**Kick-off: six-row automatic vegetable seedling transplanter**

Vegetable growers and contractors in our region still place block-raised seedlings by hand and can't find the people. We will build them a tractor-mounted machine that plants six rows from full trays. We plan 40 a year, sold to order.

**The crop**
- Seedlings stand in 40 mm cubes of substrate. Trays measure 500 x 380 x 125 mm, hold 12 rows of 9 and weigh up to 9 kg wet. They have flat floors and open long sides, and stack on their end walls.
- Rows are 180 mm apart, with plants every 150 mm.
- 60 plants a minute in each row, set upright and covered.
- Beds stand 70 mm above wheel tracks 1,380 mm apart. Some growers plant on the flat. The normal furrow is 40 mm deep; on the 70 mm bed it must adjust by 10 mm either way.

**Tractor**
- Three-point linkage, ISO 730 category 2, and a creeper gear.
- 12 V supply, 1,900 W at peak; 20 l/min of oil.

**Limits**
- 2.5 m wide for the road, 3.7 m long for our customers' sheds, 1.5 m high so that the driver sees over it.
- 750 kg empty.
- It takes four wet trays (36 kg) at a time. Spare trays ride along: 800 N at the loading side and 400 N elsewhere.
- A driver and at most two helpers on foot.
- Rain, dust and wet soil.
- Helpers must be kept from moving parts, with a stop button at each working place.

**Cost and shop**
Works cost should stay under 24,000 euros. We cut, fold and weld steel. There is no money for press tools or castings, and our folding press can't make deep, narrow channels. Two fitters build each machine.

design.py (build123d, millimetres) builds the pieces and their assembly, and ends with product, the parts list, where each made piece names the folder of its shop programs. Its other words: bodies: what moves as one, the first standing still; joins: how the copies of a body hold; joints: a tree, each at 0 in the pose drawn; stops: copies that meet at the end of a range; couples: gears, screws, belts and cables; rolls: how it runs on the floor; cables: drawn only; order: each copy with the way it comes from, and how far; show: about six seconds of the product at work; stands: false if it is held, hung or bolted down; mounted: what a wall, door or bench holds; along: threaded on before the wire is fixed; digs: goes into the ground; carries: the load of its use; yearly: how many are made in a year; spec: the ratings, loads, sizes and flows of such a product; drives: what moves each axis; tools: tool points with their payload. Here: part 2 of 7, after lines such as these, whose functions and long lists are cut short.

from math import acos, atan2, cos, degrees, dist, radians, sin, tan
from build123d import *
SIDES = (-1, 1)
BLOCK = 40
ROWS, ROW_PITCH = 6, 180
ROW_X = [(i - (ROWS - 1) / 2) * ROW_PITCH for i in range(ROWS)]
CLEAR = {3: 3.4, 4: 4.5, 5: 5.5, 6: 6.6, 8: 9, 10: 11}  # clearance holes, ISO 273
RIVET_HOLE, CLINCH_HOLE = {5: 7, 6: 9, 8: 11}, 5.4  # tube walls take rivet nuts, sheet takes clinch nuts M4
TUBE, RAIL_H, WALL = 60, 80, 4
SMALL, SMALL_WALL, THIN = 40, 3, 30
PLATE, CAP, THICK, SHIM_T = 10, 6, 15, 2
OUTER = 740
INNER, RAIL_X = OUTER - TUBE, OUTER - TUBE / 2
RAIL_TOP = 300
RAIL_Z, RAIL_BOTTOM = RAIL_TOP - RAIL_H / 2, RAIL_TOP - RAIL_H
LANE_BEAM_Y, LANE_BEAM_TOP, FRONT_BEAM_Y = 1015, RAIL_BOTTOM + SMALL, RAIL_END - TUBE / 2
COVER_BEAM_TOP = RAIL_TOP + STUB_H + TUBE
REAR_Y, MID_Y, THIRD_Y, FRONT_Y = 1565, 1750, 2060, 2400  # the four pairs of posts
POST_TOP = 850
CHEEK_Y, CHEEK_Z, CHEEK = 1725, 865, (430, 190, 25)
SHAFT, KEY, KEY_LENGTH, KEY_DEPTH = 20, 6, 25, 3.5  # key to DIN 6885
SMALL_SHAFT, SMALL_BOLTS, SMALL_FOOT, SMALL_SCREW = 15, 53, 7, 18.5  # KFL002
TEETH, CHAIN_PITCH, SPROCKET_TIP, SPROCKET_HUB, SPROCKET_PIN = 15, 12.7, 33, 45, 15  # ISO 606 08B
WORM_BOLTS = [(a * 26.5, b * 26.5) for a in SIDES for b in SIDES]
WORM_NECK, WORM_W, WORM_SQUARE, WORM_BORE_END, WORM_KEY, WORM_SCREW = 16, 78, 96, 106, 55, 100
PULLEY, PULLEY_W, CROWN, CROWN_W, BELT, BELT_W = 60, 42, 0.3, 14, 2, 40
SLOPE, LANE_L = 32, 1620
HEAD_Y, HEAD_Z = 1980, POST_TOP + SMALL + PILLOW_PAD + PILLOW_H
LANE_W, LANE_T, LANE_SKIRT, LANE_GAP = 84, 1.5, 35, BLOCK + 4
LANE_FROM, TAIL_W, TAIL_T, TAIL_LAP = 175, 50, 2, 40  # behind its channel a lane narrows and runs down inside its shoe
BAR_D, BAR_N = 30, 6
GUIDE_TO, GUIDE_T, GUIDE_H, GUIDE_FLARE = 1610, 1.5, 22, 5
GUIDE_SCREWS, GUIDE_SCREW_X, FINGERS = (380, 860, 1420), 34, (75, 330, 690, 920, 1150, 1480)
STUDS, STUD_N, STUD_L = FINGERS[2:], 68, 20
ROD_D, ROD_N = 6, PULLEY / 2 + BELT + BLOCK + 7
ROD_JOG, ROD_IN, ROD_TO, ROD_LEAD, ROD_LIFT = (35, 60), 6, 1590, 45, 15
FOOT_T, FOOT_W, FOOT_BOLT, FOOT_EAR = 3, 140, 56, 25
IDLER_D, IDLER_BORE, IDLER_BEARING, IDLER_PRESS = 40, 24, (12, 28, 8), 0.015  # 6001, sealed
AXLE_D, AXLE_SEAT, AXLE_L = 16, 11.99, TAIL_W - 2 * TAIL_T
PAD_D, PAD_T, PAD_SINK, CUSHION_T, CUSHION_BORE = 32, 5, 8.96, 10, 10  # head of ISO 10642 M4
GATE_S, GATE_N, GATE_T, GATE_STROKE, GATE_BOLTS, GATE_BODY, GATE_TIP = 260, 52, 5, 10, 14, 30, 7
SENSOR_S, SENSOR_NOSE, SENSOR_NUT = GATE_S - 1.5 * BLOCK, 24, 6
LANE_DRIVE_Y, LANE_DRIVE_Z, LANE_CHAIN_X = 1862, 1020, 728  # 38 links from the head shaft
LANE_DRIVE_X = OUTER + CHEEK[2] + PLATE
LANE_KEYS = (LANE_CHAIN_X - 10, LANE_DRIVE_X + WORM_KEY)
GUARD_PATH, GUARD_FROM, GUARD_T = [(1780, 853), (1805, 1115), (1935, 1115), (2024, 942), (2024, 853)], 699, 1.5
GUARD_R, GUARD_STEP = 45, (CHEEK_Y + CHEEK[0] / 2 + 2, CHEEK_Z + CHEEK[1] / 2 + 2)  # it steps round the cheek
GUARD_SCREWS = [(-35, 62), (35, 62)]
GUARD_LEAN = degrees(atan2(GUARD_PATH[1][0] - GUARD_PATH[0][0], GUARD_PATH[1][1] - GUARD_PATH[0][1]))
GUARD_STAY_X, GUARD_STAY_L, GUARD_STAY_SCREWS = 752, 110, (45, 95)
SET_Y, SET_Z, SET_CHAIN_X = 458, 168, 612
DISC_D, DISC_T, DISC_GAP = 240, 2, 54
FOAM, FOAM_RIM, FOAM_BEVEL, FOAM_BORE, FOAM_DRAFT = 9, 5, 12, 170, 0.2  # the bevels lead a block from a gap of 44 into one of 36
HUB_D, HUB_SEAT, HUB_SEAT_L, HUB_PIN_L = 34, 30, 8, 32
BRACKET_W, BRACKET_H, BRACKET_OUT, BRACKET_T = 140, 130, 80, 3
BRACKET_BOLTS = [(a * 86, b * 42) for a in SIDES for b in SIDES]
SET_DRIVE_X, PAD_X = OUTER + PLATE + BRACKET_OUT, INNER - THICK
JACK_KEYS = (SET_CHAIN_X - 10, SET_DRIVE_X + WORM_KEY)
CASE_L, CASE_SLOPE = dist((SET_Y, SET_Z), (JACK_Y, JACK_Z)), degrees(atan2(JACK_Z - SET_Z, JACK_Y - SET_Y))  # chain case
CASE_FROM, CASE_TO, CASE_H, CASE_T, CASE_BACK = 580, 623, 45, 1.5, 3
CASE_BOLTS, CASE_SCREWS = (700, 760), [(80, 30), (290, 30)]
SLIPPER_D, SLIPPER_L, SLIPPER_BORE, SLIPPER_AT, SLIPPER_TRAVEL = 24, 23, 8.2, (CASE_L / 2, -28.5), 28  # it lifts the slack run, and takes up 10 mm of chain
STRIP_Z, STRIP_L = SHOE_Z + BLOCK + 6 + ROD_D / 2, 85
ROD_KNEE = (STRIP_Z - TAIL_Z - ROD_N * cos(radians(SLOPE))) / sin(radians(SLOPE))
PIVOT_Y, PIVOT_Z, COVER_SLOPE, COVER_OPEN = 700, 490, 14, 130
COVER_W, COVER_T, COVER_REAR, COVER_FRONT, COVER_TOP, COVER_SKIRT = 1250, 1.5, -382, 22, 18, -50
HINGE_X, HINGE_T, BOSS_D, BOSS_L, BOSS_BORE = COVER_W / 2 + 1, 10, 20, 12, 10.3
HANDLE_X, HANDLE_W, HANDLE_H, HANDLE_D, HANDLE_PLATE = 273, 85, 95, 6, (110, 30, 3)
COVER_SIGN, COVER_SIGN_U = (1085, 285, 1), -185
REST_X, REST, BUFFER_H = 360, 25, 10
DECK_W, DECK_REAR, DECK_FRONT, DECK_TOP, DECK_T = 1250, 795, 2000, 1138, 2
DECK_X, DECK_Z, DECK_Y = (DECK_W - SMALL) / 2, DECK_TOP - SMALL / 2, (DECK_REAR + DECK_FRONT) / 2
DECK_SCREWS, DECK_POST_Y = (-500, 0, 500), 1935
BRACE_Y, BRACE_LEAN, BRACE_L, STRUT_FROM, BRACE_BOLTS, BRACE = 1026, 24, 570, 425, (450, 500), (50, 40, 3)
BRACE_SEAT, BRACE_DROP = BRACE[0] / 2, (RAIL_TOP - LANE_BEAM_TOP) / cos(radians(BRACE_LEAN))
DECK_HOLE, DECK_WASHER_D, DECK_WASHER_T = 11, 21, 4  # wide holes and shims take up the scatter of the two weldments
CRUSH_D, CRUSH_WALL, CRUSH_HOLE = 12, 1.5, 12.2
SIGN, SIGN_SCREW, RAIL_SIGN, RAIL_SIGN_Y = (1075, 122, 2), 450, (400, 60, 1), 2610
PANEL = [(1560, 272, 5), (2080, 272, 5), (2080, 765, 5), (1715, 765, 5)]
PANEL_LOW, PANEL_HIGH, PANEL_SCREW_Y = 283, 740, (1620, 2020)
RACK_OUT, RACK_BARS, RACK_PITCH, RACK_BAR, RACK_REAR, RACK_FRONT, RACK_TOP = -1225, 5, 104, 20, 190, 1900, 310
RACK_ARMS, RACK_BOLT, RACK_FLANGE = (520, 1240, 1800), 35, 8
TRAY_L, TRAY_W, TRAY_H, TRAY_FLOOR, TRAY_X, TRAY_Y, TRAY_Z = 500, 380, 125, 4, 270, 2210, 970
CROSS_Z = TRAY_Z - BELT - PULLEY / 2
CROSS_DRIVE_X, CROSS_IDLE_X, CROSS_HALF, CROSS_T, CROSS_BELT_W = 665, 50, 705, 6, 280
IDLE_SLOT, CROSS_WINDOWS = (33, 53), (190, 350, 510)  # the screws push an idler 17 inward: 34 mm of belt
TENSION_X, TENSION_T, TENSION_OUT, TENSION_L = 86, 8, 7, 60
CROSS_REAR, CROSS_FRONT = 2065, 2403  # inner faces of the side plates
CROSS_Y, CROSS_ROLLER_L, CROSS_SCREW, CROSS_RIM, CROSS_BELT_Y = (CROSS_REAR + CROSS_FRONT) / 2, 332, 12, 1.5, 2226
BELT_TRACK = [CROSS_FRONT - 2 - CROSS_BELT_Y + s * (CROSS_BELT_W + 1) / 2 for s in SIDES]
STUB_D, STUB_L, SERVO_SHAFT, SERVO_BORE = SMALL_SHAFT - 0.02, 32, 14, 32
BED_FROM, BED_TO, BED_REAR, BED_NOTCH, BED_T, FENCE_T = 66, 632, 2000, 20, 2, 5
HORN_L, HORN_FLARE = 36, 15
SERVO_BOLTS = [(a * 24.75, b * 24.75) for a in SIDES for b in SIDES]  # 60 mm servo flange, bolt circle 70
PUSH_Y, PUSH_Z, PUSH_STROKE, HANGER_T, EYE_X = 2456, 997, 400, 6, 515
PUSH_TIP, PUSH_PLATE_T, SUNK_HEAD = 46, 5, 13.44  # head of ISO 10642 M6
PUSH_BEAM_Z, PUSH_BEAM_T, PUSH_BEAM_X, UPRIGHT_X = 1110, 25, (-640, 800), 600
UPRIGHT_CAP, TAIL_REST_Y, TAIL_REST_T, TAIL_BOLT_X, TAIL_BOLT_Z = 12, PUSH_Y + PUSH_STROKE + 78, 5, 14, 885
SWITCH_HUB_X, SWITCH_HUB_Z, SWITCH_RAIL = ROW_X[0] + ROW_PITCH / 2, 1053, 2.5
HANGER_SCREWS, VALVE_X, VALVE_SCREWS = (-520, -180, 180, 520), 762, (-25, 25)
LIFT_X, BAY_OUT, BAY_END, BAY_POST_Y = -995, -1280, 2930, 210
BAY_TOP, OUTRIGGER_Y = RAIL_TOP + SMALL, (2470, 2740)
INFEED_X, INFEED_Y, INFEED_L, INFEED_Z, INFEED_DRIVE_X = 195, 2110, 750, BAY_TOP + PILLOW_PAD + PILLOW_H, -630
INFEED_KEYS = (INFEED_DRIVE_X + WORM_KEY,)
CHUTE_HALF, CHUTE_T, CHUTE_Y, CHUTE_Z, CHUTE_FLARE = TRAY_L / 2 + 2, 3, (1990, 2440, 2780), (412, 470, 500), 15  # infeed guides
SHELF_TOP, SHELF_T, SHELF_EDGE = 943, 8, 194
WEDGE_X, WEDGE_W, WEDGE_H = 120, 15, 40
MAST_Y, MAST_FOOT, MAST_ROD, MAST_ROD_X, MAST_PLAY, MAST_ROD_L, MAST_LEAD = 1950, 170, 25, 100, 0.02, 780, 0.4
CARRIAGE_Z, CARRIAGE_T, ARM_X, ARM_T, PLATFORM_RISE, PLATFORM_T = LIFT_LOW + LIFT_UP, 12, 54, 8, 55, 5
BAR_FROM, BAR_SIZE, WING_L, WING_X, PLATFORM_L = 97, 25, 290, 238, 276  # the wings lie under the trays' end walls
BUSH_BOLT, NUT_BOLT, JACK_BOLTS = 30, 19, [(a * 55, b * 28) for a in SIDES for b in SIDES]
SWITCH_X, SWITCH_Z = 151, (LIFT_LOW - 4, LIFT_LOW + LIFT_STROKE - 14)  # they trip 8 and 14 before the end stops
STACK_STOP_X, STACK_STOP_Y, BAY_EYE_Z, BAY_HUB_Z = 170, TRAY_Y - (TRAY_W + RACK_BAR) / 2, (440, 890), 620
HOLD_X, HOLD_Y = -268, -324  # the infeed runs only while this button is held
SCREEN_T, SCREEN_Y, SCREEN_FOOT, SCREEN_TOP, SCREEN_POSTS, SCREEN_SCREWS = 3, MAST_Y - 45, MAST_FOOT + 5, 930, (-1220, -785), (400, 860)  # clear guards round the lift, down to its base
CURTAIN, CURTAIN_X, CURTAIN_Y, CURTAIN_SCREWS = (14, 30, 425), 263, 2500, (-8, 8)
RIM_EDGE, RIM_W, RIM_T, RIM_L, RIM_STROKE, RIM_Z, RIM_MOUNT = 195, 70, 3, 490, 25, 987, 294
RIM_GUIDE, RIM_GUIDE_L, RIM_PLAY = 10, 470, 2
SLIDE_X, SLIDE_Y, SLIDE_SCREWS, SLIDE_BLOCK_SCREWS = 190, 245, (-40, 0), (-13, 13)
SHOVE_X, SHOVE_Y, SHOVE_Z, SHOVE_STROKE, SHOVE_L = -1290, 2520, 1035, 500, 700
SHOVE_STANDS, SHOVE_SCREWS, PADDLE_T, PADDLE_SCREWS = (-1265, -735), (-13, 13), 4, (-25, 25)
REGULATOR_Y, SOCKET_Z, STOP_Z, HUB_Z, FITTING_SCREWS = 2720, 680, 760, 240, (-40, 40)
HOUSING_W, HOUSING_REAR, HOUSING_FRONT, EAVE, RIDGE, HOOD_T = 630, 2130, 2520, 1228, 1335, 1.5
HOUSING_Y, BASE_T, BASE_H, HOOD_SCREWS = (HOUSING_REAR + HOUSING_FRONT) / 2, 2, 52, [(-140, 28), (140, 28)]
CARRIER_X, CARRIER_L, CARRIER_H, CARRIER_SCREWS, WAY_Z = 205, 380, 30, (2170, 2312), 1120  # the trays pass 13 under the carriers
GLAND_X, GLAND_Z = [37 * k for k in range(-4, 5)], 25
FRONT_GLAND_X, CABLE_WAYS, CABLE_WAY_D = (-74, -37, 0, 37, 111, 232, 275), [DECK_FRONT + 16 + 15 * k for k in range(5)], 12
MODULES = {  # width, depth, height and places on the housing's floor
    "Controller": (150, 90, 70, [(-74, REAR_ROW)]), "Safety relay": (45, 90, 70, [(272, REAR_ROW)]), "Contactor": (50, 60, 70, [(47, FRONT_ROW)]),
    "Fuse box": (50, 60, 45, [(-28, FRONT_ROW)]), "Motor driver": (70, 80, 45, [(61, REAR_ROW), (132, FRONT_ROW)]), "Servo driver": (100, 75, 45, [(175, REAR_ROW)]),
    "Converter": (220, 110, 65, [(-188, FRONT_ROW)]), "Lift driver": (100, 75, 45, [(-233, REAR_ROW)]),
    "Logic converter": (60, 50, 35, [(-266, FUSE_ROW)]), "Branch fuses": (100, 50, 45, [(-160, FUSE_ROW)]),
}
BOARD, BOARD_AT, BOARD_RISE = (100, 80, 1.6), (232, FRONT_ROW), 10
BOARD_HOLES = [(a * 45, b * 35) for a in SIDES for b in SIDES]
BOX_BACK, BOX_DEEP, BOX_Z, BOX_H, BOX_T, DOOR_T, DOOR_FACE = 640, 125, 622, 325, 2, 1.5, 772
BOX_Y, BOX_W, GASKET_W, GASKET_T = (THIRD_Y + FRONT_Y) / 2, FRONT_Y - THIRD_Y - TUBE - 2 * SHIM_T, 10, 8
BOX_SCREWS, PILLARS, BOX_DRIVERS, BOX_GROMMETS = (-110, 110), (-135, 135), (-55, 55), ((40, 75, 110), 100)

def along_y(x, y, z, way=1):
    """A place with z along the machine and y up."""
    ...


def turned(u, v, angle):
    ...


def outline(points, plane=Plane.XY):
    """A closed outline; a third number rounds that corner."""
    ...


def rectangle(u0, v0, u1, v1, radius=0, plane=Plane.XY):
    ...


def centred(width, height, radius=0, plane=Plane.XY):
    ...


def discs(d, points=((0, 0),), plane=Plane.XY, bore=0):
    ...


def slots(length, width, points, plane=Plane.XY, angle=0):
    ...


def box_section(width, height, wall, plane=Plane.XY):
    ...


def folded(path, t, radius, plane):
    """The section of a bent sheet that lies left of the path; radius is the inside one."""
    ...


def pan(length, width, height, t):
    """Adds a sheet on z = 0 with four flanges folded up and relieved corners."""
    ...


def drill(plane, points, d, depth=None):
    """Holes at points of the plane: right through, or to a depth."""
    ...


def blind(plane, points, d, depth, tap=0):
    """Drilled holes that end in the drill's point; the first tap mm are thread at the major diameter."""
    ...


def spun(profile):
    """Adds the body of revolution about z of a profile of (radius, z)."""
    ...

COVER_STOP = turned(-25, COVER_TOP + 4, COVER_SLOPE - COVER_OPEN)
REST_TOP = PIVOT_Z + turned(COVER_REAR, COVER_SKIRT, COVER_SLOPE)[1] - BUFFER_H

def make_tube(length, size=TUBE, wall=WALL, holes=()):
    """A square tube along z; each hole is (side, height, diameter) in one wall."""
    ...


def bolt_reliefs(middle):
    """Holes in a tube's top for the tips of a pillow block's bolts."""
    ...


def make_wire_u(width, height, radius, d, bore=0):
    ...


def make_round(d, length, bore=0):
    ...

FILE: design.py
def make_plain_guide():
    """Its flared head leads the blocks in, and its wall runs on to the discs."""
    wall, finger, ear = LANE_GAP / 2, ROD_N - PULLEY / 2 + ROD_D / 2, 4 * GUIDE_T
    side = Plane.YZ.offset(wall)
    with BuildPart() as guide:
        extrude(folded([(wall, GUIDE_H), (wall, 0), (LANE_W / 2, 0)], GUIDE_T, GUIDE_T, Plane.XZ.offset(-LANE_FROM)), amount=LANE_FROM - GUIDE_TO)
        extrude(folded([(wall + GUIDE_FLARE, GUIDE_TO + 22), (wall, GUIDE_TO + 4), (wall, GUIDE_TO)], GUIDE_T, GUIDE_T, Plane.XY.offset(ear)), amount=GUIDE_H - ear)
        extrude(outline([(0, ear, 3), (LANE_FROM, ear), (LANE_FROM, GUIDE_H), (0, GUIDE_H, 8)], side), amount=GUIDE_T)
        for y in FINGERS:
            extrude(outline([(y - 10, GUIDE_H), (y + 10, GUIDE_H), (y + 10, finger, 3), (y - 10, finger, 3)], side), amount=GUIDE_T)
        extrude(slots(7.5, CLEAR[4], [(GUIDE_SCREW_X, y) for y in GUIDE_SCREWS]), amount=GUIDE_T, mode=Mode.SUBTRACT)
        drill(Plane.YZ, [(y, STUD_N - PULLEY / 2) for y in STUDS], 5)
    return guide.part


def make_lane_guide():
    """The right one, with notches for the gate and its sensor."""
    with BuildPart() as guide:
        add(make_plain_guide())
        for s, width in ((GATE_S, PAD_D + 2), (SENSOR_S, 18)):
            extrude(slots(width + 20, width, [(s, GATE_N - PULLEY / 2 + 10)], Plane.YZ, 90), amount=LANE_W, mode=Mode.SUBTRACT)
    return guide.part


def make_left_lane_guide():
    with BuildPart() as guide:
        add(mirror(make_plain_guide(), about=Plane.YZ, mode=Mode.PRIVATE))
    return guide.part


def rod_path(side):
    """From the turned-up head down the lane, in between the discs, and level along the furrow."""
    x, (back, up) = -side * ROD_IN, turned(-STRIP_L, 0, -SLOPE)
    return [(0, ROD_TO, ROD_LIFT), (0, ROD_TO - ROD_LEAD, 0), (0, ROD_JOG[1], 0), (x, ROD_JOG[0], 0), (x, ROD_KNEE, 0), (x, ROD_KNEE + back, up)]


def make_top_rod(side=1):
    """Holds the blocks down and strips them out of the discs; the seedlings pass between a pair."""
    path = rod_path(side)
    with BuildPart() as rod:
        with BuildLine():
            FilletPolyline(*path, radius=2 * ROD_D)
        sweep(discs(ROD_D, plane=Plane(path[0], z_dir=Vector(path[1]) - Vector(path[0]))))
    return rod.part


def make_left_top_rod():
    return make_top_rod(side=-1)


def make_lane_foot():  # the lane's channel lies in its notch
    front = TUBE / 2
    seat = HEAD_Z - LANE_SKIRT / cos(radians(SLOPE)) - (HEAD_Y - LANE_BEAM_Y - front + FOOT_T) * tan(radians(SLOPE)) - LANE_BEAM_TOP
    with BuildPart() as foot:
        extrude(folded([(-25, 0), (front, 0), (front, seat + FOOT_EAR)], FOOT_T, FOOT_T, Plane.YZ), amount=FOOT_W / 2, both=True)
        extrude(rectangle(-LANE_W / 2, seat, LANE_W / 2, seat + FOOT_EAR, 0, Plane.XZ), amount=-front, mode=Mode.SUBTRACT)
        extrude(slots(15, CLEAR[8], [(s * FOOT_BOLT, 0) for s in SIDES]), amount=FOOT_T, mode=Mode.SUBTRACT)
    return foot.part


def make_gate_plate():
    with BuildPart() as plate:
        extrude(rectangle(SENSOR_S - 18, 0, GATE_S + 24, GATE_N + 22, 4, Plane.YZ), amount=GATE_T)
        drill(Plane.YZ, [(GATE_S, GATE_N)], 10.5)
        drill(Plane.YZ, [(SENSOR_S, GATE_N)], 12.5)
        drill(Plane.YZ, [(GATE_S + s * GATE_BOLTS, GATE_N) for s in SIDES], 4)
    return plate.part


def make_gate_pad():
    with BuildPart() as pad:
        extrude(discs(PAD_D), amount=PAD_T)
        with Locations(Plane.XY.offset(PAD_T)):
            CounterSinkHole(CLEAR[4] / 2, PAD_SINK / 2, counter_sink_angle=90)
    return pad.part


def make_gate_cushion():  # it gives 3 of its 10 and holds the block with 25 N, 34 kPa
    return make_round(PAD_D, CUSHION_T, CUSHION_BORE)


def make_pulley():  # crowned, so that the belt stays in the middle
    r, edge, half, bore = PULLEY / 2, PULLEY / 2 - CROWN, PULLEY_W / 2, SHAFT / 2
    side = [(bore, half - 0.5), (bore + 0.5, half), (edge - 1, half), (edge, half - 1), (r, CROWN_W / 2)]
    with BuildPart() as pulley:
        spun(side + [(u, -z) for u, z in side[::-1]])
        drill(Plane.XZ.offset(-r), [(0, 0)], 6, r)
    return pulley.part


def make_idler():
    r, half, seat, floor = IDLER_D / 2, PULLEY_W / 2, (IDLER_BEARING[1] - IDLER_PRESS) / 2, PULLEY_W / 2 - IDLER_BEARING[2]
    side = [(IDLER_BORE / 2, floor), (seat, floor), (seat, half - 0.5), (seat + 0.5, half), (r - 1, half), (r, half - 1)]
    with BuildPart() as idler:
        spun(side + [(u, -z) for u, z in side[::-1]])
    return idler.part


def make_idler_axle():
    seat, half, shoulder = AXLE_SEAT / 2, AXLE_L / 2, PULLEY_W / 2 - IDLER_BEARING[2]
    side = [(0, half), (seat - 0.5, half), (seat, half - 0.5), (seat, shoulder), (AXLE_D / 2, shoulder)]
    with BuildPart() as axle:
        spun(side + [(u, -z) for u, z in side[::-1]])
        for s in SIDES:
            blind(Plane((0, 0, s * half), z_dir=(0, 0, s)), [(0, 0)], 6, 18, 13.2)
    return axle.part


def make_lane_bar():
    with BuildPart() as bar:
        extrude(discs(BAR_D, bore=BAR_D - 6), amount=OUTER, both=True)
        drill(Plane.YZ, [(0, s * RAIL_X) for s in SIDES], CLEAR[6])
    return bar.part


def make_shaft(start, end, keys=(), pins=()):
    """Bright bar along z, with keyways that look along +y or cross holes along x."""
    with BuildPart() as shaft:
        extrude(discs(SHAFT, plane=Plane.XY.offset(start)), amount=end - start)
        chamfer(shaft.edges().filter_by(GeomType.CIRCLE), 1)
        if keys:
            extrude(slots(KEY_LENGTH, KEY, [(0, z) for z in keys], Plane.XZ.offset(KEY_DEPTH - SHAFT / 2), 90), amount=-SHAFT, mode=Mode.SUBTRACT)
        if pins:
            drill(Plane.YZ, [(0, z) for z in pins], 6)
    return shaft.part


def make_head_shaft():
    return make_shaft(-INNER, LANE_CHAIN_X + 8, pins=[LANE_CHAIN_X - SPROCKET_PIN])


def make_setting_shaft():
    return make_shaft(2 - PAD_X, PAD_X - 2, pins=[*ROW_X, SET_CHAIN_X - SPROCKET_PIN])


def make_lane_stub():
    return make_shaft(LANE_CHAIN_X - 27, LANE_DRIVE_X + WORM_BORE_END, LANE_KEYS)


def make_jackshaft():
    return make_shaft(SET_CHAIN_X - 27, SET_DRIVE_X + WORM_BORE_END, JACK_KEYS)


def make_infeed_shaft():
    return make_shaft(BAY_OUT, INFEED_DRIVE_X + WORM_BORE_END, INFEED_KEYS)


# The foot of the guard's stay on the cheek: z runs up the band's rear face, y into the guard.
GUARD_STAY_Z = CHEEK_Z + CHEEK[1] / 2
GUARD_STAY = Pos(GUARD_STAY_X, GUARD_PATH[0][0] + (GUARD_STAY_Z - GUARD_PATH[0][1]) * tan(radians(GUARD_LEAN)), GUARD_STAY_Z) * Rot(-GUARD_LEAN, 0, 0)


def make_guard_stay():
    foot = (GUARD_T + CAP) * tan(radians(GUARD_LEAN))
    with BuildPart() as stay:
        extrude(rectangle(-10, foot, 10, GUARD_STAY_L, 0, Plane.XZ), amount=-CAP)
        drill(Plane.XZ, [(0, z) for z in GUARD_STAY_SCREWS], 5)
    return stay.part


def make_guard_band():
    with BuildPart() as band:
        extrude(folded(GUARD_PATH[::-1], GUARD_T, GUARD_R, Plane.YZ), amount=LANE_DRIVE_X - GUARD_FROM)
        extrude(rectangle(CHEEK_Y, POST_TOP, *GUARD_STEP, 0, Plane.YZ.offset(OUTER - 2 - GUARD_FROM)), amount=TUBE, mode=Mode.SUBTRACT)
        drill(Plane(Pos(-GUARD_FROM, 0, 0) * GUARD_STAY * along_y(0, 0, 0, -1)), [(0, z) for z in GUARD_STAY_SCREWS], CLEAR[5], 2 * GUARD_T)
    return band.part


def guard_outline():
    first, *corners, last = GUARD_PATH
    return outline([first, *[(*corner, GUARD_R + GUARD_T) for corner in corners], last], Plane.YZ)


def make_guard_back():
    with BuildPart() as back:
        extrude(guard_outline(), amount=-GUARD_T)
        extrude(slots(SHAFT + 206, SHAFT + 6, [(HEAD_Y, HEAD_Z - 100)], Plane.YZ, 90), amount=-GUARD_T, mode=Mode.SUBTRACT)
    return back.part


def make_guard_side():
    neck = WORM_SQUARE / 2 - 2
    with BuildPart() as side:
        extrude(guard_outline(), amount=GUARD_T)
        extrude(rectangle(CHEEK_Y, POST_TOP, *GUARD_STEP, 0, Plane.YZ), amount=GUARD_T, mode=Mode.SUBTRACT)
        extrude(slots(2 * neck + 200, 2 * neck, [(LANE_DRIVE_Y, LANE_DRIVE_Z - 100)], Plane.YZ, 90), amount=GUARD_T, mode=Mode.SUBTRACT)
        drill(Plane.YZ, [(LANE_DRIVE_Y + y, LANE_DRIVE_Z + z) for y, z in GUARD_SCREWS], CLEAR[5])
    return side.part


def make_case_band():
    with BuildPart() as band:
        extrude(folded([(-CASE_H, CASE_H), (-CASE_H, -CASE_H), (CASE_L + CASE_H, -CASE_H), (CASE_L + CASE_H, CASE_H)], CASE_T, CASE_T, Plane.YZ), amount=CASE_TO - CASE_FROM)
    return band.part


def case_wall(shafts, slope=0):
    """A wall of the chain case, with slots by which it is raised past the shafts."""
    top, far, half = CASE_H - 2, CASE_L + CASE_H, SHAFT / 2 + 1
    notches = [corner for u in shafts for corner in ((u + half, top, 0), (u + half, -half, half - 1), (u - half, -half, half - 1), (u - half, top, 0))]
    corners = [(-CASE_H, top, 0), (-CASE_H, -CASE_H, 2 * CASE_T), (far, -CASE_H, 2 * CASE_T), (far, top, 0), *notches]
    return outline([(*turned(u, w, slope), radius) for u, w, radius in corners], Plane.YZ)


def make_case_side():
    with BuildPart() as side:
        extrude(case_wall([0]), amount=-CASE_T)
        drill(Plane.YZ, CASE_SCREWS, CLINCH_HOLE)
    return side.part


def make_case_back():  # its foot is bolted under the rail
    near, far, foot = CASE_BOLTS[0] - 20 - SET_Y, CASE_BOLTS[1] + 20 - SET_Y, RAIL_BOTTOM - SET_Z
    with BuildPart() as back:
        extrude(case_wall([CASE_L, 0], CASE_SLOPE), amount=CASE_BACK)
        extrude(folded([(RAIL_X + 18 - CASE_TO, foot), (CASE_BACK, foot), (CASE_BACK, 135)], CASE_BACK, CASE_BACK, Plane.XZ.offset(-near)), amount=near - far)
        drill(Plane.XY.offset(foot), [(RAIL_X - CASE_TO, y - SET_Y) for y in CASE_BOLTS], CLEAR[6], 2 * CASE_BACK)
        middle = turned(SLIPPER_AT[0], SLIPPER_AT[1] + SLIPPER_TRAVEL / 2 - 1, CASE_SLOPE)
        extrude(slots(SLIPPER_TRAVEL + 2 + CLEAR[8], CLEAR[8], [middle], Plane.YZ, CASE_SLOPE + 90), amount=CASE_BACK, mode=Mode.SUBTRACT)
    return back.part


def make_chain_slipper():
    return make_round(SLIPPER_D, SLIPPER_L, SLIPPER_BORE)


def make_case_lid():
    near, far, low = CASE_FROM - CASE_T, CASE_TO + CASE_BACK + 0.5, SHAFT / 2 + 5
    with BuildPart() as lid:
        extrude(folded([(near, low), (near, CASE_H), (far, CASE_H), (far, low)], CASE_T, CASE_T, Plane.XZ.offset(CASE_H)), amount=-CASE_L - 2 * CASE_H)
        drill(Plane.YZ.offset(near), CASE_SCREWS, CLEAR[4], 2 * CASE_T)
    return lid.part


def make_disc_hub():
    half, seat, bore, end = DISC_GAP / 2, HUB_SEAT / 2, SHAFT / 2, DISC_GAP / 2 + HUB_SEAT_L
    side = [(bore, end - 0.5), (bore + 0.5, end), (seat - 0.5, end), (seat, end - 0.5), (seat, half), (HUB_D / 2, half)]
    with BuildPart() as hub:
        spun(side + [(u, -z) for u, z in side[::-1]])
        drill(Plane.YZ, [(0, 0)], 6)
    return hub.part


def make_setting_disc():
    return make_round(DISC_D, DISC_T, HUB_SEAT + 0.3)


def make_foam_ring():  # soft open-cell foam, in halves that are glued in and renewed with the shaft in place
    r, bore = DISC_D / 2, FOAM_BORE / 2
    with BuildPart() as ring:
        revolve(outline([(bore, 0), (r, 0), (r - FOAM_DRAFT, FOAM_RIM), (r - FOAM_BEVEL, FOAM), (bore + FOAM_DRAFT, FOAM)], Plane.XZ), Axis.Z, 180)
        draft(ring.faces().filter_by(Plane.XZ), Plane.XY, 1)
    return ring.part


def make_drive_bracket():
    half, t = BRACKET_W / 2, BRACKET_T
    with BuildPart() as bracket:
        extrude(folded([(half + 25, t), (half, t), (half, BRACKET_OUT), (-half, BRACKET_OUT), (-half, t), (-half - 25, t)], t, t, Plane.XZ), amount=BRACKET_H / 2, both=True)
        drill(Plane.XY, [(0, 0)], 32)
        drill(Plane.XY, WORM_BOLTS + BRACKET_BOLTS, CLEAR[6])
    return bracket.part


def make_bracket_lid():
    half = BRACKET_W / 2
    with BuildPart() as lid:
        extrude(outline([(-half, 1), (half, 1), (half, BRACKET_OUT, 2 * BRACKET_T), (-half, BRACKET_OUT, 2 * BRACKET_T)], Plane.XZ), amount=-BRACKET_T)
    return lid.part


# ---------------------------------------------------------------- rear cover


def make_cover():
    half, t = COVER_W / 2, COVER_T
    with BuildPart() as cover:
        extrude(folded([(COVER_FRONT, COVER_TOP), (COVER_REAR, COVER_TOP), (COVER_REAR, COVER_SKIRT)], t, t, Plane.YZ), amount=half - 2.5 * t, both=True)
        extrude(folded([(half, COVER_SKIRT), (half, COVER_TOP), (-half, COVER_TOP), (-half, COVER_SKIRT)], t, t, Plane.XZ.offset(-COVER_FRONT)), amount=COVER_FRONT - COVER_REAR - 2.5 * t)
        # The side skirts are cut back to swing clear of the cover beam.
        extrude(outline([(-125, COVER_SKIRT), (COVER_FRONT, COVER_SKIRT), (COVER_FRONT, 0), (8, -12), (-90, -12)], Plane.YZ), amount=half, both=True, mode=Mode.SUBTRACT)
        drill(Plane.YZ, [(0, 0)], 12)
    return cover.part


def make_cover_sign():
    width, height, t = COVER_SIGN
    with BuildPart() as sign:
        extrude(centred(width, height, 35), amount=t)
    return sign.part


def make_hinge_boss():
    return make_round(BOSS_D, BOSS_L, BOSS_BORE)


def make_hinge_lug():
    foot = COVER_BEAM_TOP - PIVOT_Z
    with BuildPart() as lug:
        extrude(outline([(-50, foot), (0, foot), (42, 5, 10), (42, 38, 12), (10, 38, 12), (-18, 12, 10)], Plane.YZ), amount=HINGE_T / 2, both=True)
        drill(Plane.YZ, [(0, 0)], 10)
        drill(Plane.YZ, [COVER_STOP], 8)
    return lug.part


def make_handle():
    return make_wire_u(HANDLE_W, HANDLE_H, 2 * HANDLE_D, HANDLE_D)


def make_handle_plate():
    with BuildPart() as plate:
        extrude(centred(*HANDLE_PLATE[:2], 3, Plane.XZ), amount=HANDLE_PLATE[2])
    return plate.part


def make_cover_rest():
    with BuildPart() as rest:
        extrude(centred(REST, REST), amount=RAIL_Z - REST_TOP)
        blind(Plane.XY, [(0, 0)], 6, 18, 14)
    return rest.part


# ---------------------------------------------------------------- deck and rack


def make_mitred(length, top=(), side=(), through=()):
    """A deck tube along x, its outside toward -y, mitred at both ends."""
    half, s = length / 2, SMALL / 2
    with BuildPart() as tube:
        extrude(box_section(SMALL, SMALL, SMALL_WALL, Plane.YZ), amount=half, both=True)
        extrude(outline([(-half - s, -2 * s), (half + s, -2 * s), (half - 3 * s, 2 * s), (3 * s - half, 2 * s)]), amount=SMALL, both=True, mode=Mode.INTERSECT)
        for plane, xs, d, depth in ((Plane.XY.offset(s), top, RIVET_HOLE[5], 2 * SMALL_WALL), (Plane.XZ.offset(s), side, RIVET_HOLE[5], 2 * SMALL_WALL), (Plane.XZ, through, CRUSH_HOLE, None)):
            if xs:
                drill(plane, [(x, 0) for x in xs], d, depth)
    return tube.part


def make_deck_rear():
    return make_mitred(DECK_W, side=(-SIGN_SCREW, SIGN_SCREW))


def make_deck_front():
    return make_mitred(DECK_W)


def make_right_deck_side():
    return make_mitred(DECK_FRONT - DECK_REAR, top=DECK_SCREWS, through=[DECK_POST_Y - DECK_Y])


def make_left_deck_side():
    with BuildPart() as tube:
        add(mirror(make_right_deck_side(), about=Plane.YZ, mode=Mode.PRIVATE))
    return tube.part


def make_deck_joist():
    return make_tube(DECK_W - 2 * SMALL, SMALL, SMALL_WALL)


def make_deck_post():
    return make_tube(DECK_TOP - SMALL - POST_TOP, SMALL, SMALL_WALL)


def make_deck_lug():
    with BuildPart() as lug:
        extrude(rectangle(-SMALL / 2, -130, SMALL / 2, SMALL / 2, 6, Plane.YZ), amount=CAP / 2, both=True)
        extrude(slots(DECK_HOLE + 6, DECK_HOLE, [(0, 0)], Plane.YZ), amount=CAP, both=True, mode=Mode.SUBTRACT)
    return lug.part


def make_brace_channel():
    width, depth, wall = BRACE
    with BuildPart() as channel:
        extrude(outline([(-width / 2, 0), (width / 2, 0), (width / 2, depth), (width / 2 - wall, depth), (width / 2 - wall, wall), (wall - width / 2, wall), (wall - width / 2, depth), (-width / 2, depth)], Plane.XY.offset(BRACE_L)), amount=-BRACE_L - BRACE_DROP - SMALL)
        split(bisect_by=Plane((0, BRACE_SEAT, -BRACE_DROP), z_dir=(0, *turned(0, 1, -BRACE_LEAN))), keep=Keep.TOP)
        drill(Plane.YZ, [(BRACE_SEAT, z) for z in BRACE_BOLTS], DECK_HOLE)
    return channel.part


def make_brace_strut():
    reach = (DECK_TOP - SMALL - RAIL_TOP) / cos(radians(BRACE_LEAN))
    with BuildPart() as strut:
        extrude(box_section(SMALL, SMALL, SMALL_WALL, Plane.XY.offset(STRUT_FROM)), amount=reach - STRUT_FROM + SMALL)
        split(bisect_by=Plane((0, 0, reach), z_dir=(0, *turned(0, 1, BRACE_LEAN))), keep=Keep.BOTTOM)
        drill(Plane.YZ, [(0, z) for z in BRACE_BOLTS], CRUSH_HOLE)
    return strut.part


def make_crush_sleeve():
    return make_round(CRUSH_D, SMALL, CRUSH_D - 2 * CRUSH_WALL)


def make_deck_sheet():
    with BuildPart() as sheet:
        extrude(centred(DECK_W - 16, DECK_FRONT - DECK_REAR - 8, 5), amount=DECK_T)
        drill(Plane.XY, [(s * DECK_X, y) for s in SIDES for y in DECK_SCREWS], CLEAR[5])
    return sheet.part


def make_sign():
    width, height, t = SIGN
    top = SMALL / 2 + DECK_T
    with BuildPart() as sign:
        extrude(rectangle(-width / 2, top - height, width / 2, top, 18, Plane.XZ), amount=t)
        drill(Plane.XZ, [(s * SIGN_SCREW, 0) for s in SIDES], CLEAR[5])
    return sign.part


def make_side_panel():
    with BuildPart() as panel:
        extrude(outline(PANEL, Plane.YZ), amount=SIGN[2])
        drill(Plane.YZ, [*[(y, PANEL_LOW) for y in PANEL_SCREW_Y], (MID_Y, PANEL_HIGH), (THIRD_Y, PANEL_HIGH)], CLEAR[5])
    return panel.part


def make_rail_sign():
    with BuildPart() as sign:
        extrude(centred(*RAIL_SIGN[:2], 5), amount=RAIL_SIGN[2])
    return sign.part


def make_carrier():
    with BuildPart() as tube:
        extrude(box_section(SMALL, CARRIER_H, SMALL_WALL), amount=CARRIER_L)
        drill(Plane.YZ, [(WAY_Z - DECK_TOP + CARRIER_H / 2, y - DECK_FRONT) for y in CABLE_WAYS], CABLE_WAY_D)
        drill(Plane(along_y(0, CARRIER_H / 2, 0)), [(0, y - DECK_FRONT) for y in CARRIER_SCREWS], RIVET_HOLE[6], 2 * SMALL_WALL)
    return tube.part


def make_gusset():
    with BuildPart() as gusset:
        extrude(outline([(2, 0), (122, 0), (122, 66, 5), (100, 66, 5)], Plane.YZ), amount=CAP / 2, both=True)
    return gusset.part


def make_rack_arm():
    return make_tube(-OUTER - THICK - RACK_FLANGE - RACK_OUT, SMALL, SMALL_WALL)


def make_rack_bar():
    return make_tube(RACK_FRONT - RACK_REAR - RACK_BAR, RACK_BAR, 2)


def make_rack_end():
    return make_tube((RACK_BARS - 1) * RACK_PITCH + RACK_BAR, RACK_BAR, 2)


def make_rack_pad():
    with BuildPart() as pad:
        extrude(rectangle(-50, -45, 50, 24, 5), amount=THICK)
        drill(Plane.XY, [(s * RACK_BOLT, 0) for s in SIDES], 8)
    return pad.part


def make_rack_flange():
    with BuildPart() as flange:
        extrude(rectangle(-50, -45, 50, 26, 5), amount=RACK_FLANGE)
        drill(Plane.XY, [(s * RACK_BOLT, 0) for s in SIDES], CLEAR[8])
    return flange.part


# ---------------------------------------------------------------- cross conveyor and row pushers


def cross_plate_slots():
    """Cuts the idlers' slots and the windows."""
    low, high = IDLE_SLOT
    extrude(slots(high - low + CLEAR[8], CLEAR[8], [(s * (low + high) / 2, 0) for s in SIDES], Plane.XZ), amount=CROSS_T, both=True, mode=Mode.SUBTRACT)
    extrude(slots(130, 44, [(s * x, -40) for s in SIDES for x in CROSS_WINDOWS], Plane.XZ), amount=CROSS_T, both=True, mode=Mode.SUBTRACT)


def make_rear_cross_plate():
    top = TRAY_Z - BELT - BED_T - CROSS_Z
    with BuildPart() as plate:
        extrude(rectangle(-CROSS_HALF, POST_TOP - CROSS_Z, CROSS_HALF, top, 0, Plane.XZ), amount=CROSS_T)
        extrude(slots(2 * top + 18, 18, [(s * CROSS_DRIVE_X, top) for s in SIDES], Plane.XZ, 90), amount=CROSS_T, mode=Mode.SUBTRACT)
        cross_plate_slots()
        drill(Plane.XZ, [(s * CROSS_DRIVE_X + b * SMALL_BOLTS / 2, 0) for s in SIDES for b in SIDES], 6)
    return plate.part


def make_front_cross_plate():
    with BuildPart() as plate:
        extrude(rectangle(-CROSS_HALF, POST_TOP - CROSS_Z, CROSS_HALF, TRAY_Z + 2 - CROSS_Z, 0, Plane.XZ), amount=-CROSS_T)
        drill(Plane.XZ, [(s * CROSS_DRIVE_X, 0) for s in SIDES], 50.3)
        cross_plate_slots()
        drill(Plane.XZ, [(s * CROSS_DRIVE_X + x, z) for s in SIDES for x, z in SERVO_BOLTS], 5)
    return plate.part


def make_tension_lug():
    with BuildPart() as lug:
        extrude(outline([(-TENSION_OUT, -12), (9, -12, 4), (9, 12, 4), (-TENSION_OUT, 12)]), amount=TENSION_T)
        drill(Plane.XY, [(0, 0)], 6)
    return lug.part


def make_entry_horn():  # it steers a tray past the end of the front cross plate
    with BuildPart() as horn:
        extrude(outline([(-HORN_L, SHELF_TOP), (0, SHELF_TOP), (0, TRAY_Z + 6, 3), (-HORN_L, TRAY_Z + 6, 3)], Plane.XZ), amount=-CAP)
    return horn.part


def make_slider_bed():  # its rear edge bridges the gap to the lane heads
    half, step = (BED_TO - BED_FROM) / 2, CROSS_REAR - CROSS_FRONT
    side = [(half, BED_REAR - CROSS_FRONT, 3), (half, step, 0), (half - BED_NOTCH, step, 3), (half - BED_NOTCH, 0, 3)]
    with BuildPart() as bed:
        extrude(outline(side + [(-x, y, radius) for x, y, radius in side[::-1]]), amount=-BED_T)
    return bed.part


def make_tray_fence():  # holds the tray back while its rows are pushed off
    half, edge = (BED_TO - BED_FROM) / 2, TRAY_Y - TRAY_W / 2 - 3 - BED_REAR
    with BuildPart() as fence:
        extrude(outline([(-half, 0), (half, 0), (half, edge - 7), (half - 40, edge), (40 - half, edge), (-half, edge - 7)]), amount=FENCE_T)
    return fence.part


def make_cross_roller():  # the belt runs between its shoulders
    r, rim, stub, end, (near, far) = PULLEY / 2, PULLEY / 2 + CROSS_RIM, STUB_D / 2, CROSS_ROLLER_L, BELT_TRACK
    with BuildPart() as roller:
        spun([(0, 0), (rim - 1, 0), (rim, 1), (rim, near), (r, near), (r, far), (rim, far), (rim, end - 1), (rim - 1, end), (stub, end), (stub, end + STUB_L - 0.5), (stub - 0.5, end + STUB_L), (0, end + STUB_L)])
        blind(Plane((0, 0, 0), z_dir=(0, 0, -1)), [(0, 0)], SERVO_SHAFT - 0.5, SERVO_BORE + 2)
        extrude(discs(SERVO_SHAFT), amount=SERVO_BORE, mode=Mode.SUBTRACT)
        drill(Plane.XZ.offset(-rim), [(0, CROSS_SCREW)], 6, rim)
    return roller.part


def make_upright():
    return make_tube(PUSH_BEAM_Z - SMALL / 2 - UPRIGHT_CAP - (POST_TOP - TUBE), SMALL, SMALL_WALL)


def make_upright_cap():
    with BuildPart() as cap:
        extrude(rectangle(-SMALL / 2, -SMALL / 2, SMALL / 2, PUSH_Y + PUSH_BEAM_T - FRONT_Y - TUBE / 2 - SMALL / 2 + 3, 4), amount=UPRIGHT_CAP)
        drill(Plane.XY, [(0, PUSH_Y + PUSH_BEAM_T / 2 - FRONT_Y - TUBE / 2 - SMALL / 2)], 8)
    return cap.part


def make_pusher_beam():
    with BuildPart() as beam:
        extrude(centred(PUSH_BEAM_T, SMALL, plane=Plane.YZ.offset(PUSH_BEAM_X[0])), amount=PUSH_BEAM_X[1] - PUSH_BEAM_X[0])
        drill(Plane.XY, [(s * UPRIGHT_X, 0) for s in SIDES], CLEAR[8])
        drill(Plane.XZ, [(x, 0) for x in HANGER_SCREWS], 6)
        drill(Plane.XZ, [(VALVE_X + x, 0) for x in VALVE_SCREWS], 5)
    return beam.part


def make_pusher_hanger():
    rise = PUSH_BEAM_Z - PUSH_Z
    with BuildPart() as hanger:
        extrude(rectangle(-EYE_X - 25, -24, EYE_X + 25, rise + SMALL / 2, 8, Plane.XZ), amount=HANGER_T)
        extrude(slots(120, 50, [(x + ROW_PITCH / 2, rise / 2) for x in ROW_X[1:-1]], Plane.XZ), amount=HANGER_T, mode=Mode.SUBTRACT)
        drill(Plane.XZ, [(SWITCH_HUB_X + x, SWITCH_HUB_Z - PUSH_Z) for x in FITTING_SCREWS], 5)
        drill(Plane.XZ, [(x, 0) for x in ROW_X], 22.5)
        drill(Plane.XZ, [(s * EYE_X, 0) for s in SIDES], 12.5)
        drill(Plane.XZ, [(x, rise) for x in HANGER_SCREWS], CLEAR[6])
    return hanger.part


def make_tail_rest():  # carries the far ends of the row cylinders
    end, foot = ROW_X[-1] + 25, POST_TOP + 10 - PUSH_Z
    with BuildPart() as rest:
        extrude(outline([(-end, 0, 5), (-end, -30, 5), (-TUBE, -70, 30), (-TUBE / 2, foot), (TUBE / 2, foot), (TUBE, -70, 30), (end, -30, 5), (end, 0, 5)], Plane.XZ), amount=-TAIL_REST_T)
        drill(Plane.XZ, [(x, 0) for x in ROW_X], 22.5)  # tail spigot M22 of ISO 6432
        extrude(slots(19, CLEAR[8], [(s * TAIL_BOLT_X, TAIL_BOLT_Z - PUSH_Z) for s in SIDES], Plane.XZ, 90), amount=-TAIL_REST_T, mode=Mode.SUBTRACT)
    return rest.part


def make_tail_lug():  # the tail rest is raised to the cylinders and bolted to it
    with BuildPart() as lug:
        extrude(outline([(-26, POST_TOP), (26, POST_TOP), (26, TAIL_BOLT_Z + 30, 8), (-26, TAIL_BOLT_Z + 30, 8)], Plane.XZ), amount=-PLATE)
        drill(Plane.XZ, [(s * TAIL_BOLT_X, TAIL_BOLT_Z) for s in SIDES], 8)
    return lug.part


def make_push_plate():
    with BuildPart() as plate:
        extrude(centred(BLOCK - 4, BLOCK, 3), amount=PUSH_PLATE_T)
        with Locations(Plane.XY.offset(PUSH_PLATE_T)):
            CounterSinkHole(CLEAR[6] / 2, SUNK_HEAD / 2, counter_sink_angle=90)
    return plate.part


# ---------------------------------------------------------------- tray bay


def make_outrigger():
    return make_tube(-INNER - BAY_OUT - SMALL, SMALL, SMALL_WALL)


def make_bay_rail():
    start = TRAY_Y - BAY_POST_Y + THIN / 2
    return make_tube(BAY_END - start, SMALL, SMALL_WALL, bolt_reliefs(INFEED_Y + INFEED_L - start))


def make_bay_upright(foot, size, side):
    """It stands under a shelf, and takes a guard's screws on one side."""
    return make_tube(SHELF_TOP - SHELF_T - foot, size, SMALL_WALL, [(side, z - foot, RIVET_HOLE[5]) for z in SCREEN_SCREWS])


def make_rear_bay_post():
    return make_bay_upright(MAST_FOOT, THIN, (-1, 0))


def make_front_bay_post():
    return make_bay_upright(BAY_TOP, THIN, (-1, 0))


def make_guard_post():
    return make_bay_upright(MAST_FOOT, RACK_BAR, (0, -1))


def make_side_guard():
    with BuildPart() as guard:
        extrude(rectangle(SCREEN_Y, SCREEN_FOOT, CURTAIN_Y - CURTAIN[1] / 2, SCREEN_TOP, 5, Plane.YZ), amount=-SCREEN_T)
        drill(Plane.YZ, [(TRAY_Y + s * BAY_POST_Y, z) for s in SIDES for z in SCREEN_SCREWS], CLEAR[6])
    return guard.part


def make_rear_guard():
    with BuildPart() as guard:
        extrude(rectangle(BAY_OUT - SCREEN_T, SCREEN_FOOT, -OUTER - CHEEK[2] - 3, SCREEN_TOP, 5, Plane.XZ), amount=SCREEN_T)
        drill(Plane.XZ, [(x, z) for x in SCREEN_POSTS for z in SCREEN_SCREWS], CLEAR[6])
    return guard.part


def make_right_infeed_guide():
    """Its lip centres a stack that is set down 15 aside or askew, and its strip leads it between the posts."""
    (rear, mouth, front), (low, knee, lip), foot = CHUTE_Y, CHUTE_Z, OUTRIGGER_Y[1]
    web = Plane.YZ.offset(CHUTE_HALF)
    with BuildPart() as guide:
        extrude(folded([(CHUTE_HALF + CHUTE_FLARE, lip), (CHUTE_HALF, knee), (CHUTE_HALF, low)], CHUTE_T, 1.25 * CHUTE_T, Plane.XZ.offset(-mouth)), amount=mouth - front)
        extrude(outline([(rear, low, 5), (mouth, low), (mouth, knee - 8), (rear, knee - 8, 5)], web), amount=CHUTE_T)
        extrude(outline([(foot - 15, BAY_TOP), (foot + 15, BAY_TOP), (foot + 35, low), (foot - 35, low)], web), amount=CHUTE_T)
    return guide.part


def make_left_infeed_guide():
    with BuildPart() as guide:
        add(mirror(make_right_infeed_guide(), about=Plane.YZ, mode=Mode.PRIVATE))
    return guide.part


def make_shelf_wedge():
    """It eases a tray that lies forward back under the shelf's edge."""
    with BuildPart() as wedge:
        extrude(outline([(0, 0), (WEDGE_W, -WEDGE_H, 2), (WEDGE_W + 12, -WEDGE_H, 3), (WEDGE_W + 25, 0)], Plane.YZ), amount=CAP / 2, both=True)
    return wedge.part


def make_mast_hanger():
    with BuildPart() as hanger:
        extrude(rectangle(-45, MAST_FOOT - PLATE, 75, RAIL_TOP - 10, 3, Plane.YZ), amount=-PLATE)
    return hanger.part


def make_shelf_post():
    return make_tube(SHELF_TOP - SHELF_T - POST_TOP, THIN, SMALL_WALL)


def make_bay_tie():
    return make_tube(2 * BAY_POST_Y - THIN, RACK_BAR, 2)

def make_stack_stop():
    """The infeed runs the stack against two of these, which then guide it up to the rim bars."""
    return make_tube(SHELF_TOP - SHELF_T - MAST_FOOT, RACK_BAR, 2)


def make_mast_base():
    with BuildPart() as base:
        extrude(rectangle(BAY_OUT - LIFT_X - 8, -45, -OUTER - PLATE - LIFT_X, 75, 4), amount=-PLATE)
        drill(Plane.XY, [(s * MAST_ROD_X, 0) for s in SIDES], CLEAR[10])
        drill(Plane.XY, JACK_BOLTS, 8)
    return base.part


def make_rear_shelf():
    left, right, edge = BAY_OUT - LIFT_X - 10, -RAIL_X - LIFT_X, -SHELF_EDGE
    with BuildPart() as shelf:
        extrude(outline([(left, -380, 8), (right - 65, -380, 8), (right - 65, -258, 5), (right + 5, -258, 5), (right + 5, edge, 3), (left, edge, 3)]), amount=-SHELF_T)
        drill(Plane.XY, [(s * SLIDE_X, y - SLIDE_Y) for s in SIDES for y in SLIDE_SCREWS], 4)
        drill(Plane.XY, [(s * MAST_ROD_X, MAST_Y - TRAY_Y) for s in SIDES], MAST_ROD)
        drill(Plane.XY, [(-190 + x, -345) for x in FITTING_SCREWS], 5)
        drill(Plane.XY, [(HOLD_X, HOLD_Y + y) for y in FITTING_SCREWS], 5)
    return shelf.part


def make_front_shelf():
    with BuildPart() as shelf:
        extrude(rectangle(BAY_OUT - LIFT_X - 10, SHELF_EDGE, -RAIL_X - LIFT_X + 3, 355, 3), amount=-SHELF_T)
        drill(Plane.XY, [(s * SLIDE_X, SLIDE_Y - y) for s in SIDES for y in SLIDE_SCREWS], 4)
        drill(Plane.XY, [(s * CURTAIN_X, CURTAIN_Y - TRAY_Y + y) for s in SIDES for y in CURTAIN_SCREWS], CLEAR[4])
    return shelf.part


def make_switch_bar():
    with BuildPart() as bar:
        extrude(rectangle(-18, MAST_FOOT, 18, SHELF_TOP - SHELF_T, 0, Plane.YZ), amount=5)
        drill(Plane.YZ, [(0, z) for z in SWITCH_Z], 12.5)
        drill(Plane.YZ, [(0, BAY_HUB_Z + z) for z in FITTING_SCREWS], 5)
    return bar.part


def make_mast_rod():
    """It drops in through the shelf's reamed hole; its foot is screwed fast with the carriage down."""
    with BuildPart() as rod:
        extrude(discs(MAST_ROD - MAST_PLAY), amount=MAST_ROD_L)
        chamfer(rod.edges().filter_by(GeomType.CIRCLE), MAST_LEAD)
        blind(Plane((0, 0, 0), z_dir=(0, 0, -1)), [(0, 0)], 10, 28, 22)
    return rod.part


def make_carriage():
    with BuildPart() as carriage:
        extrude(centred(2 * MAST_ROD_X + 60, 80, 8), amount=-CARRIAGE_T)
        drill(Plane.XY, [(s * MAST_ROD_X, 0) for s in SIDES], MAST_ROD + 2)
        extrude(slots(98, 18, [(0, -40)], angle=90), amount=-CARRIAGE_T, mode=Mode.SUBTRACT)
        drill(Plane.XY, [(s * MAST_ROD_X, b * BUSH_BOLT) for s in SIDES for b in SIDES], 6)
        drill(Plane.XY, [(s * NUT_BOLT, 0) for s in SIDES], 5)
    return carriage.part


def make_lift_arm():
    top, seat, step = PLATFORM_RISE - PLATFORM_T, PLATFORM_RISE - BAR_SIZE, BAR_FROM + BAR_SIZE
    with BuildPart() as arm:
        extrude(outline([(-35, -CARRIAGE_T), (70, -CARRIAGE_T, 8), (BAR_FROM, seat), (step, seat), (step, top), (390, top), (390, top - 20, 5), (110, -52, 20), (-35, -52, 5)], Plane.YZ), amount=ARM_T / 2, both=True)
    return arm.part


def make_platform_bar():
    return make_tube(2 * WING_X + RACK_BAR, BAR_SIZE, 2)


def make_platform_wing():
    return make_tube(WING_L, RACK_BAR, 2)


def make_platform():
    with BuildPart() as platform:
        extrude(centred(260, PLATFORM_L, 15), amount=-PLATFORM_T)
        extrude(slots(200, 60, [(0, 0)], angle=90), amount=-PLATFORM_T, mode=Mode.SUBTRACT)
    return platform.part


def make_rim_bar():
    """Its lip ends at y = 0 and slides under the tray's floor."""
    with BuildPart() as bar:
        extrude(folded([(-RIM_W, RIM_Z - TRAY_Z + 16), (-RIM_W, -RIM_T), (0, -RIM_T)], RIM_T, RIM_T, Plane.YZ), amount=RIM_L / 2, both=True)
        drill(Plane.XY, [(s * SLIDE_X + x, RIM_EDGE - SLIDE_Y) for s in SIDES for x in SLIDE_BLOCK_SCREWS], CLEAR[4])
        drill(Plane.XZ, [(0, RIM_Z - TRAY_Z)], CLEAR[6])
    return bar.part


def make_rim_guide():
    """The shutting bars centre the tray between two of these and keep it in line with the conveyor."""
    with BuildPart() as guide:
        extrude(centred(RIM_GUIDE, RIM_GUIDE, plane=Plane.YZ), amount=RIM_GUIDE_L / 2, both=True)
    return guide.part


def make_cylinder_lug():
    with BuildPart() as lug:
        extrude(outline([(-25, SHELF_TOP - RIM_Z), (25, SHELF_TOP - RIM_Z), (25, 18, 10), (-25, 18, 10)]), amount=5)
        drill(Plane.XY, [(0, 0)], 16.5)
    return lug.part


def make_pusher_stand():
    with BuildPart() as stand:
        extrude(outline([(-20, SHELF_TOP - SHOVE_Z), (20, SHELF_TOP - SHOVE_Z), (20, 25, 5), (-20, 25, 5)]), amount=8)
        drill(Plane.XY, [(0, z) for z in SHOVE_SCREWS], CLEAR[6])
    return stand.part


def make_paddle():
    """Its origin is the middle of the carriage's top; the flange pushes on the tray's end wall."""
    face, far, near = LIFT_X - TRAY_L / 2 - 5 - (SHOVE_X + 100), TRAY_Y - SHOVE_Y - 100, TRAY_Y - SHOVE_Y + 100
    with BuildPart() as paddle:
        extrude(folded([(face, -70), (face, PADDLE_T), (-100, PADDLE_T)], PADDLE_T, 1.25 * PADDLE_T, Plane.XZ.offset(-far)), amount=far - near)
        extrude(outline([(-100, near), (face - 12, near), (face - 12, near + 5), (face - 2, near + 5), (face - 2, -60), (40, -25, 8), (40, 25, 8), (-100, 25, 8)]), amount=PADDLE_T)
        drill(Plane.XY, [(x, 0) for x in PADDLE_SCREWS], CLEAR[5])
    return paddle.part


# ---------------------------------------------------------------- boxes

HOOD_PATH = [(HOUSING_FRONT - HOUSING_Y, 0), (HOUSING_FRONT - HOUSING_Y, RIDGE - DECK_TOP), (HOUSING_REAR - HOUSING_Y, EAVE - DECK_TOP), (HOUSING_REAR - HOUSING_Y, 0)]


def module_screws(width):
    return [(s * (width / 2 + 6), 0) for s in SIDES]


def make_housing_base():
    width, depth = HOUSING_W - 2 * HOOD_T, HOUSING_FRONT - HOUSING_REAR - 2 * HOOD_T
    with BuildPart() as base:
        pan(width, depth, BASE_H, BASE_T)
        drill(Plane.XZ.offset(depth / 2), [(x, GLAND_Z) for x in GLAND_X], 16.5, 2 * BASE_T)
        drill(Plane.XZ.offset(2 * BASE_T - depth / 2), [(x, GLAND_Z) for x in FRONT_GLAND_X], 16.5, 4 * BASE_T)
        drill(Plane.YZ, HOOD_SCREWS, CLINCH_HOLE)
        drill(Plane.XY, [(s * CARRIER_X, y - HOUSING_Y) for s in SIDES for y in CARRIER_SCREWS], CLEAR[6])
        drill(Plane.XY, [(x + u, y) for w, _, _, places in MODULES.values() for x, y in places for u, _ in module_screws(w)], CLINCH_HOLE)
        drill(Plane.XY, [(BOARD_AT[0] + x, BOARD_AT[1] + y) for x, y in BOARD_HOLES], 4.2)
    return base.part


def make_hood():
    with BuildPart() as hood:
        extrude(folded(HOOD_PATH, HOOD_T, HOOD_T, Plane.YZ), amount=HOUSING_W / 2 - HOOD_T, both=True)
        for xs, wall in ((GLAND_X, HOUSING_REAR), (FRONT_GLAND_X, HOUSING_FRONT)):
            extrude(rectangle(xs[0] - 20, -10, xs[-1] + 20, GLAND_Z + 18, 6, Plane.XZ), amount=HOUSING_Y - wall, mode=Mode.SUBTRACT)
    return hood.part


def make_hood_side():
    first, ridge, eave, last = HOOD_PATH
    with BuildPart() as side:
        extrude(outline([first, (*ridge, 2 * HOOD_T), (*eave, 2 * HOOD_T), last], Plane.YZ), amount=HOOD_T / 2, both=True)
        drill(Plane.YZ, HOOD_SCREWS, CLEAR[4])
    return side.part


def make_valve_board():
    with BuildPart() as board:
        extrude(centred(*BOARD[:2]), amount=BOARD[2])
        drill(Plane.XY, BOARD_HOLES, 3.2)
    return board.part


def make_side_box():
    """Back and sides; roof and floor are welded on with a closed seam."""
    half = BOX_W / 2
    with BuildPart() as box:
        extrude(folded([(-half, BOX_DEEP), (-half, 0), (half, 0), (half, BOX_DEEP)], BOX_T, BOX_T, Plane.XZ), amount=BOX_H / 2 - BOX_T, both=True)
        drill(Plane.YZ, [(y, RAIL_X - BOX_BACK) for y in BOX_SCREWS], CLEAR[6])
        drill(Plane.XY, [(0, y) for y in PILLARS], CLEAR[5])
        drill(Plane.XY, [(x, y) for y in BOX_DRIVERS for x, _ in module_screws(MODULES["Servo driver"][0])], CLINCH_HOLE)
    return box.part


def make_box_roof():
    half = BOX_W / 2
    with BuildPart() as roof:
        extrude(outline([(-half, BOX_DEEP), (-half, 0, 2 * BOX_T), (half, 0, 2 * BOX_T), (half, BOX_DEEP)], Plane.XZ), amount=BOX_T / 2, both=True)
    return roof.part


def make_box_floor():
    with BuildPart() as floor:
        add(make_box_roof())
        drill(Plane.XZ, [(x, BOX_GROMMETS[1]) for x in BOX_GROMMETS[0]], 20)
    return floor.part


def make_box_door():
    with BuildPart() as door:
        pan(BOX_W + 2 * DOOR_T + 1, BOX_H + 2 * DOOR_T + 1, 16, DOOR_T)
        drill(Plane.XY, [(0, y) for y in PILLARS], CLEAR[5])
    return door.part
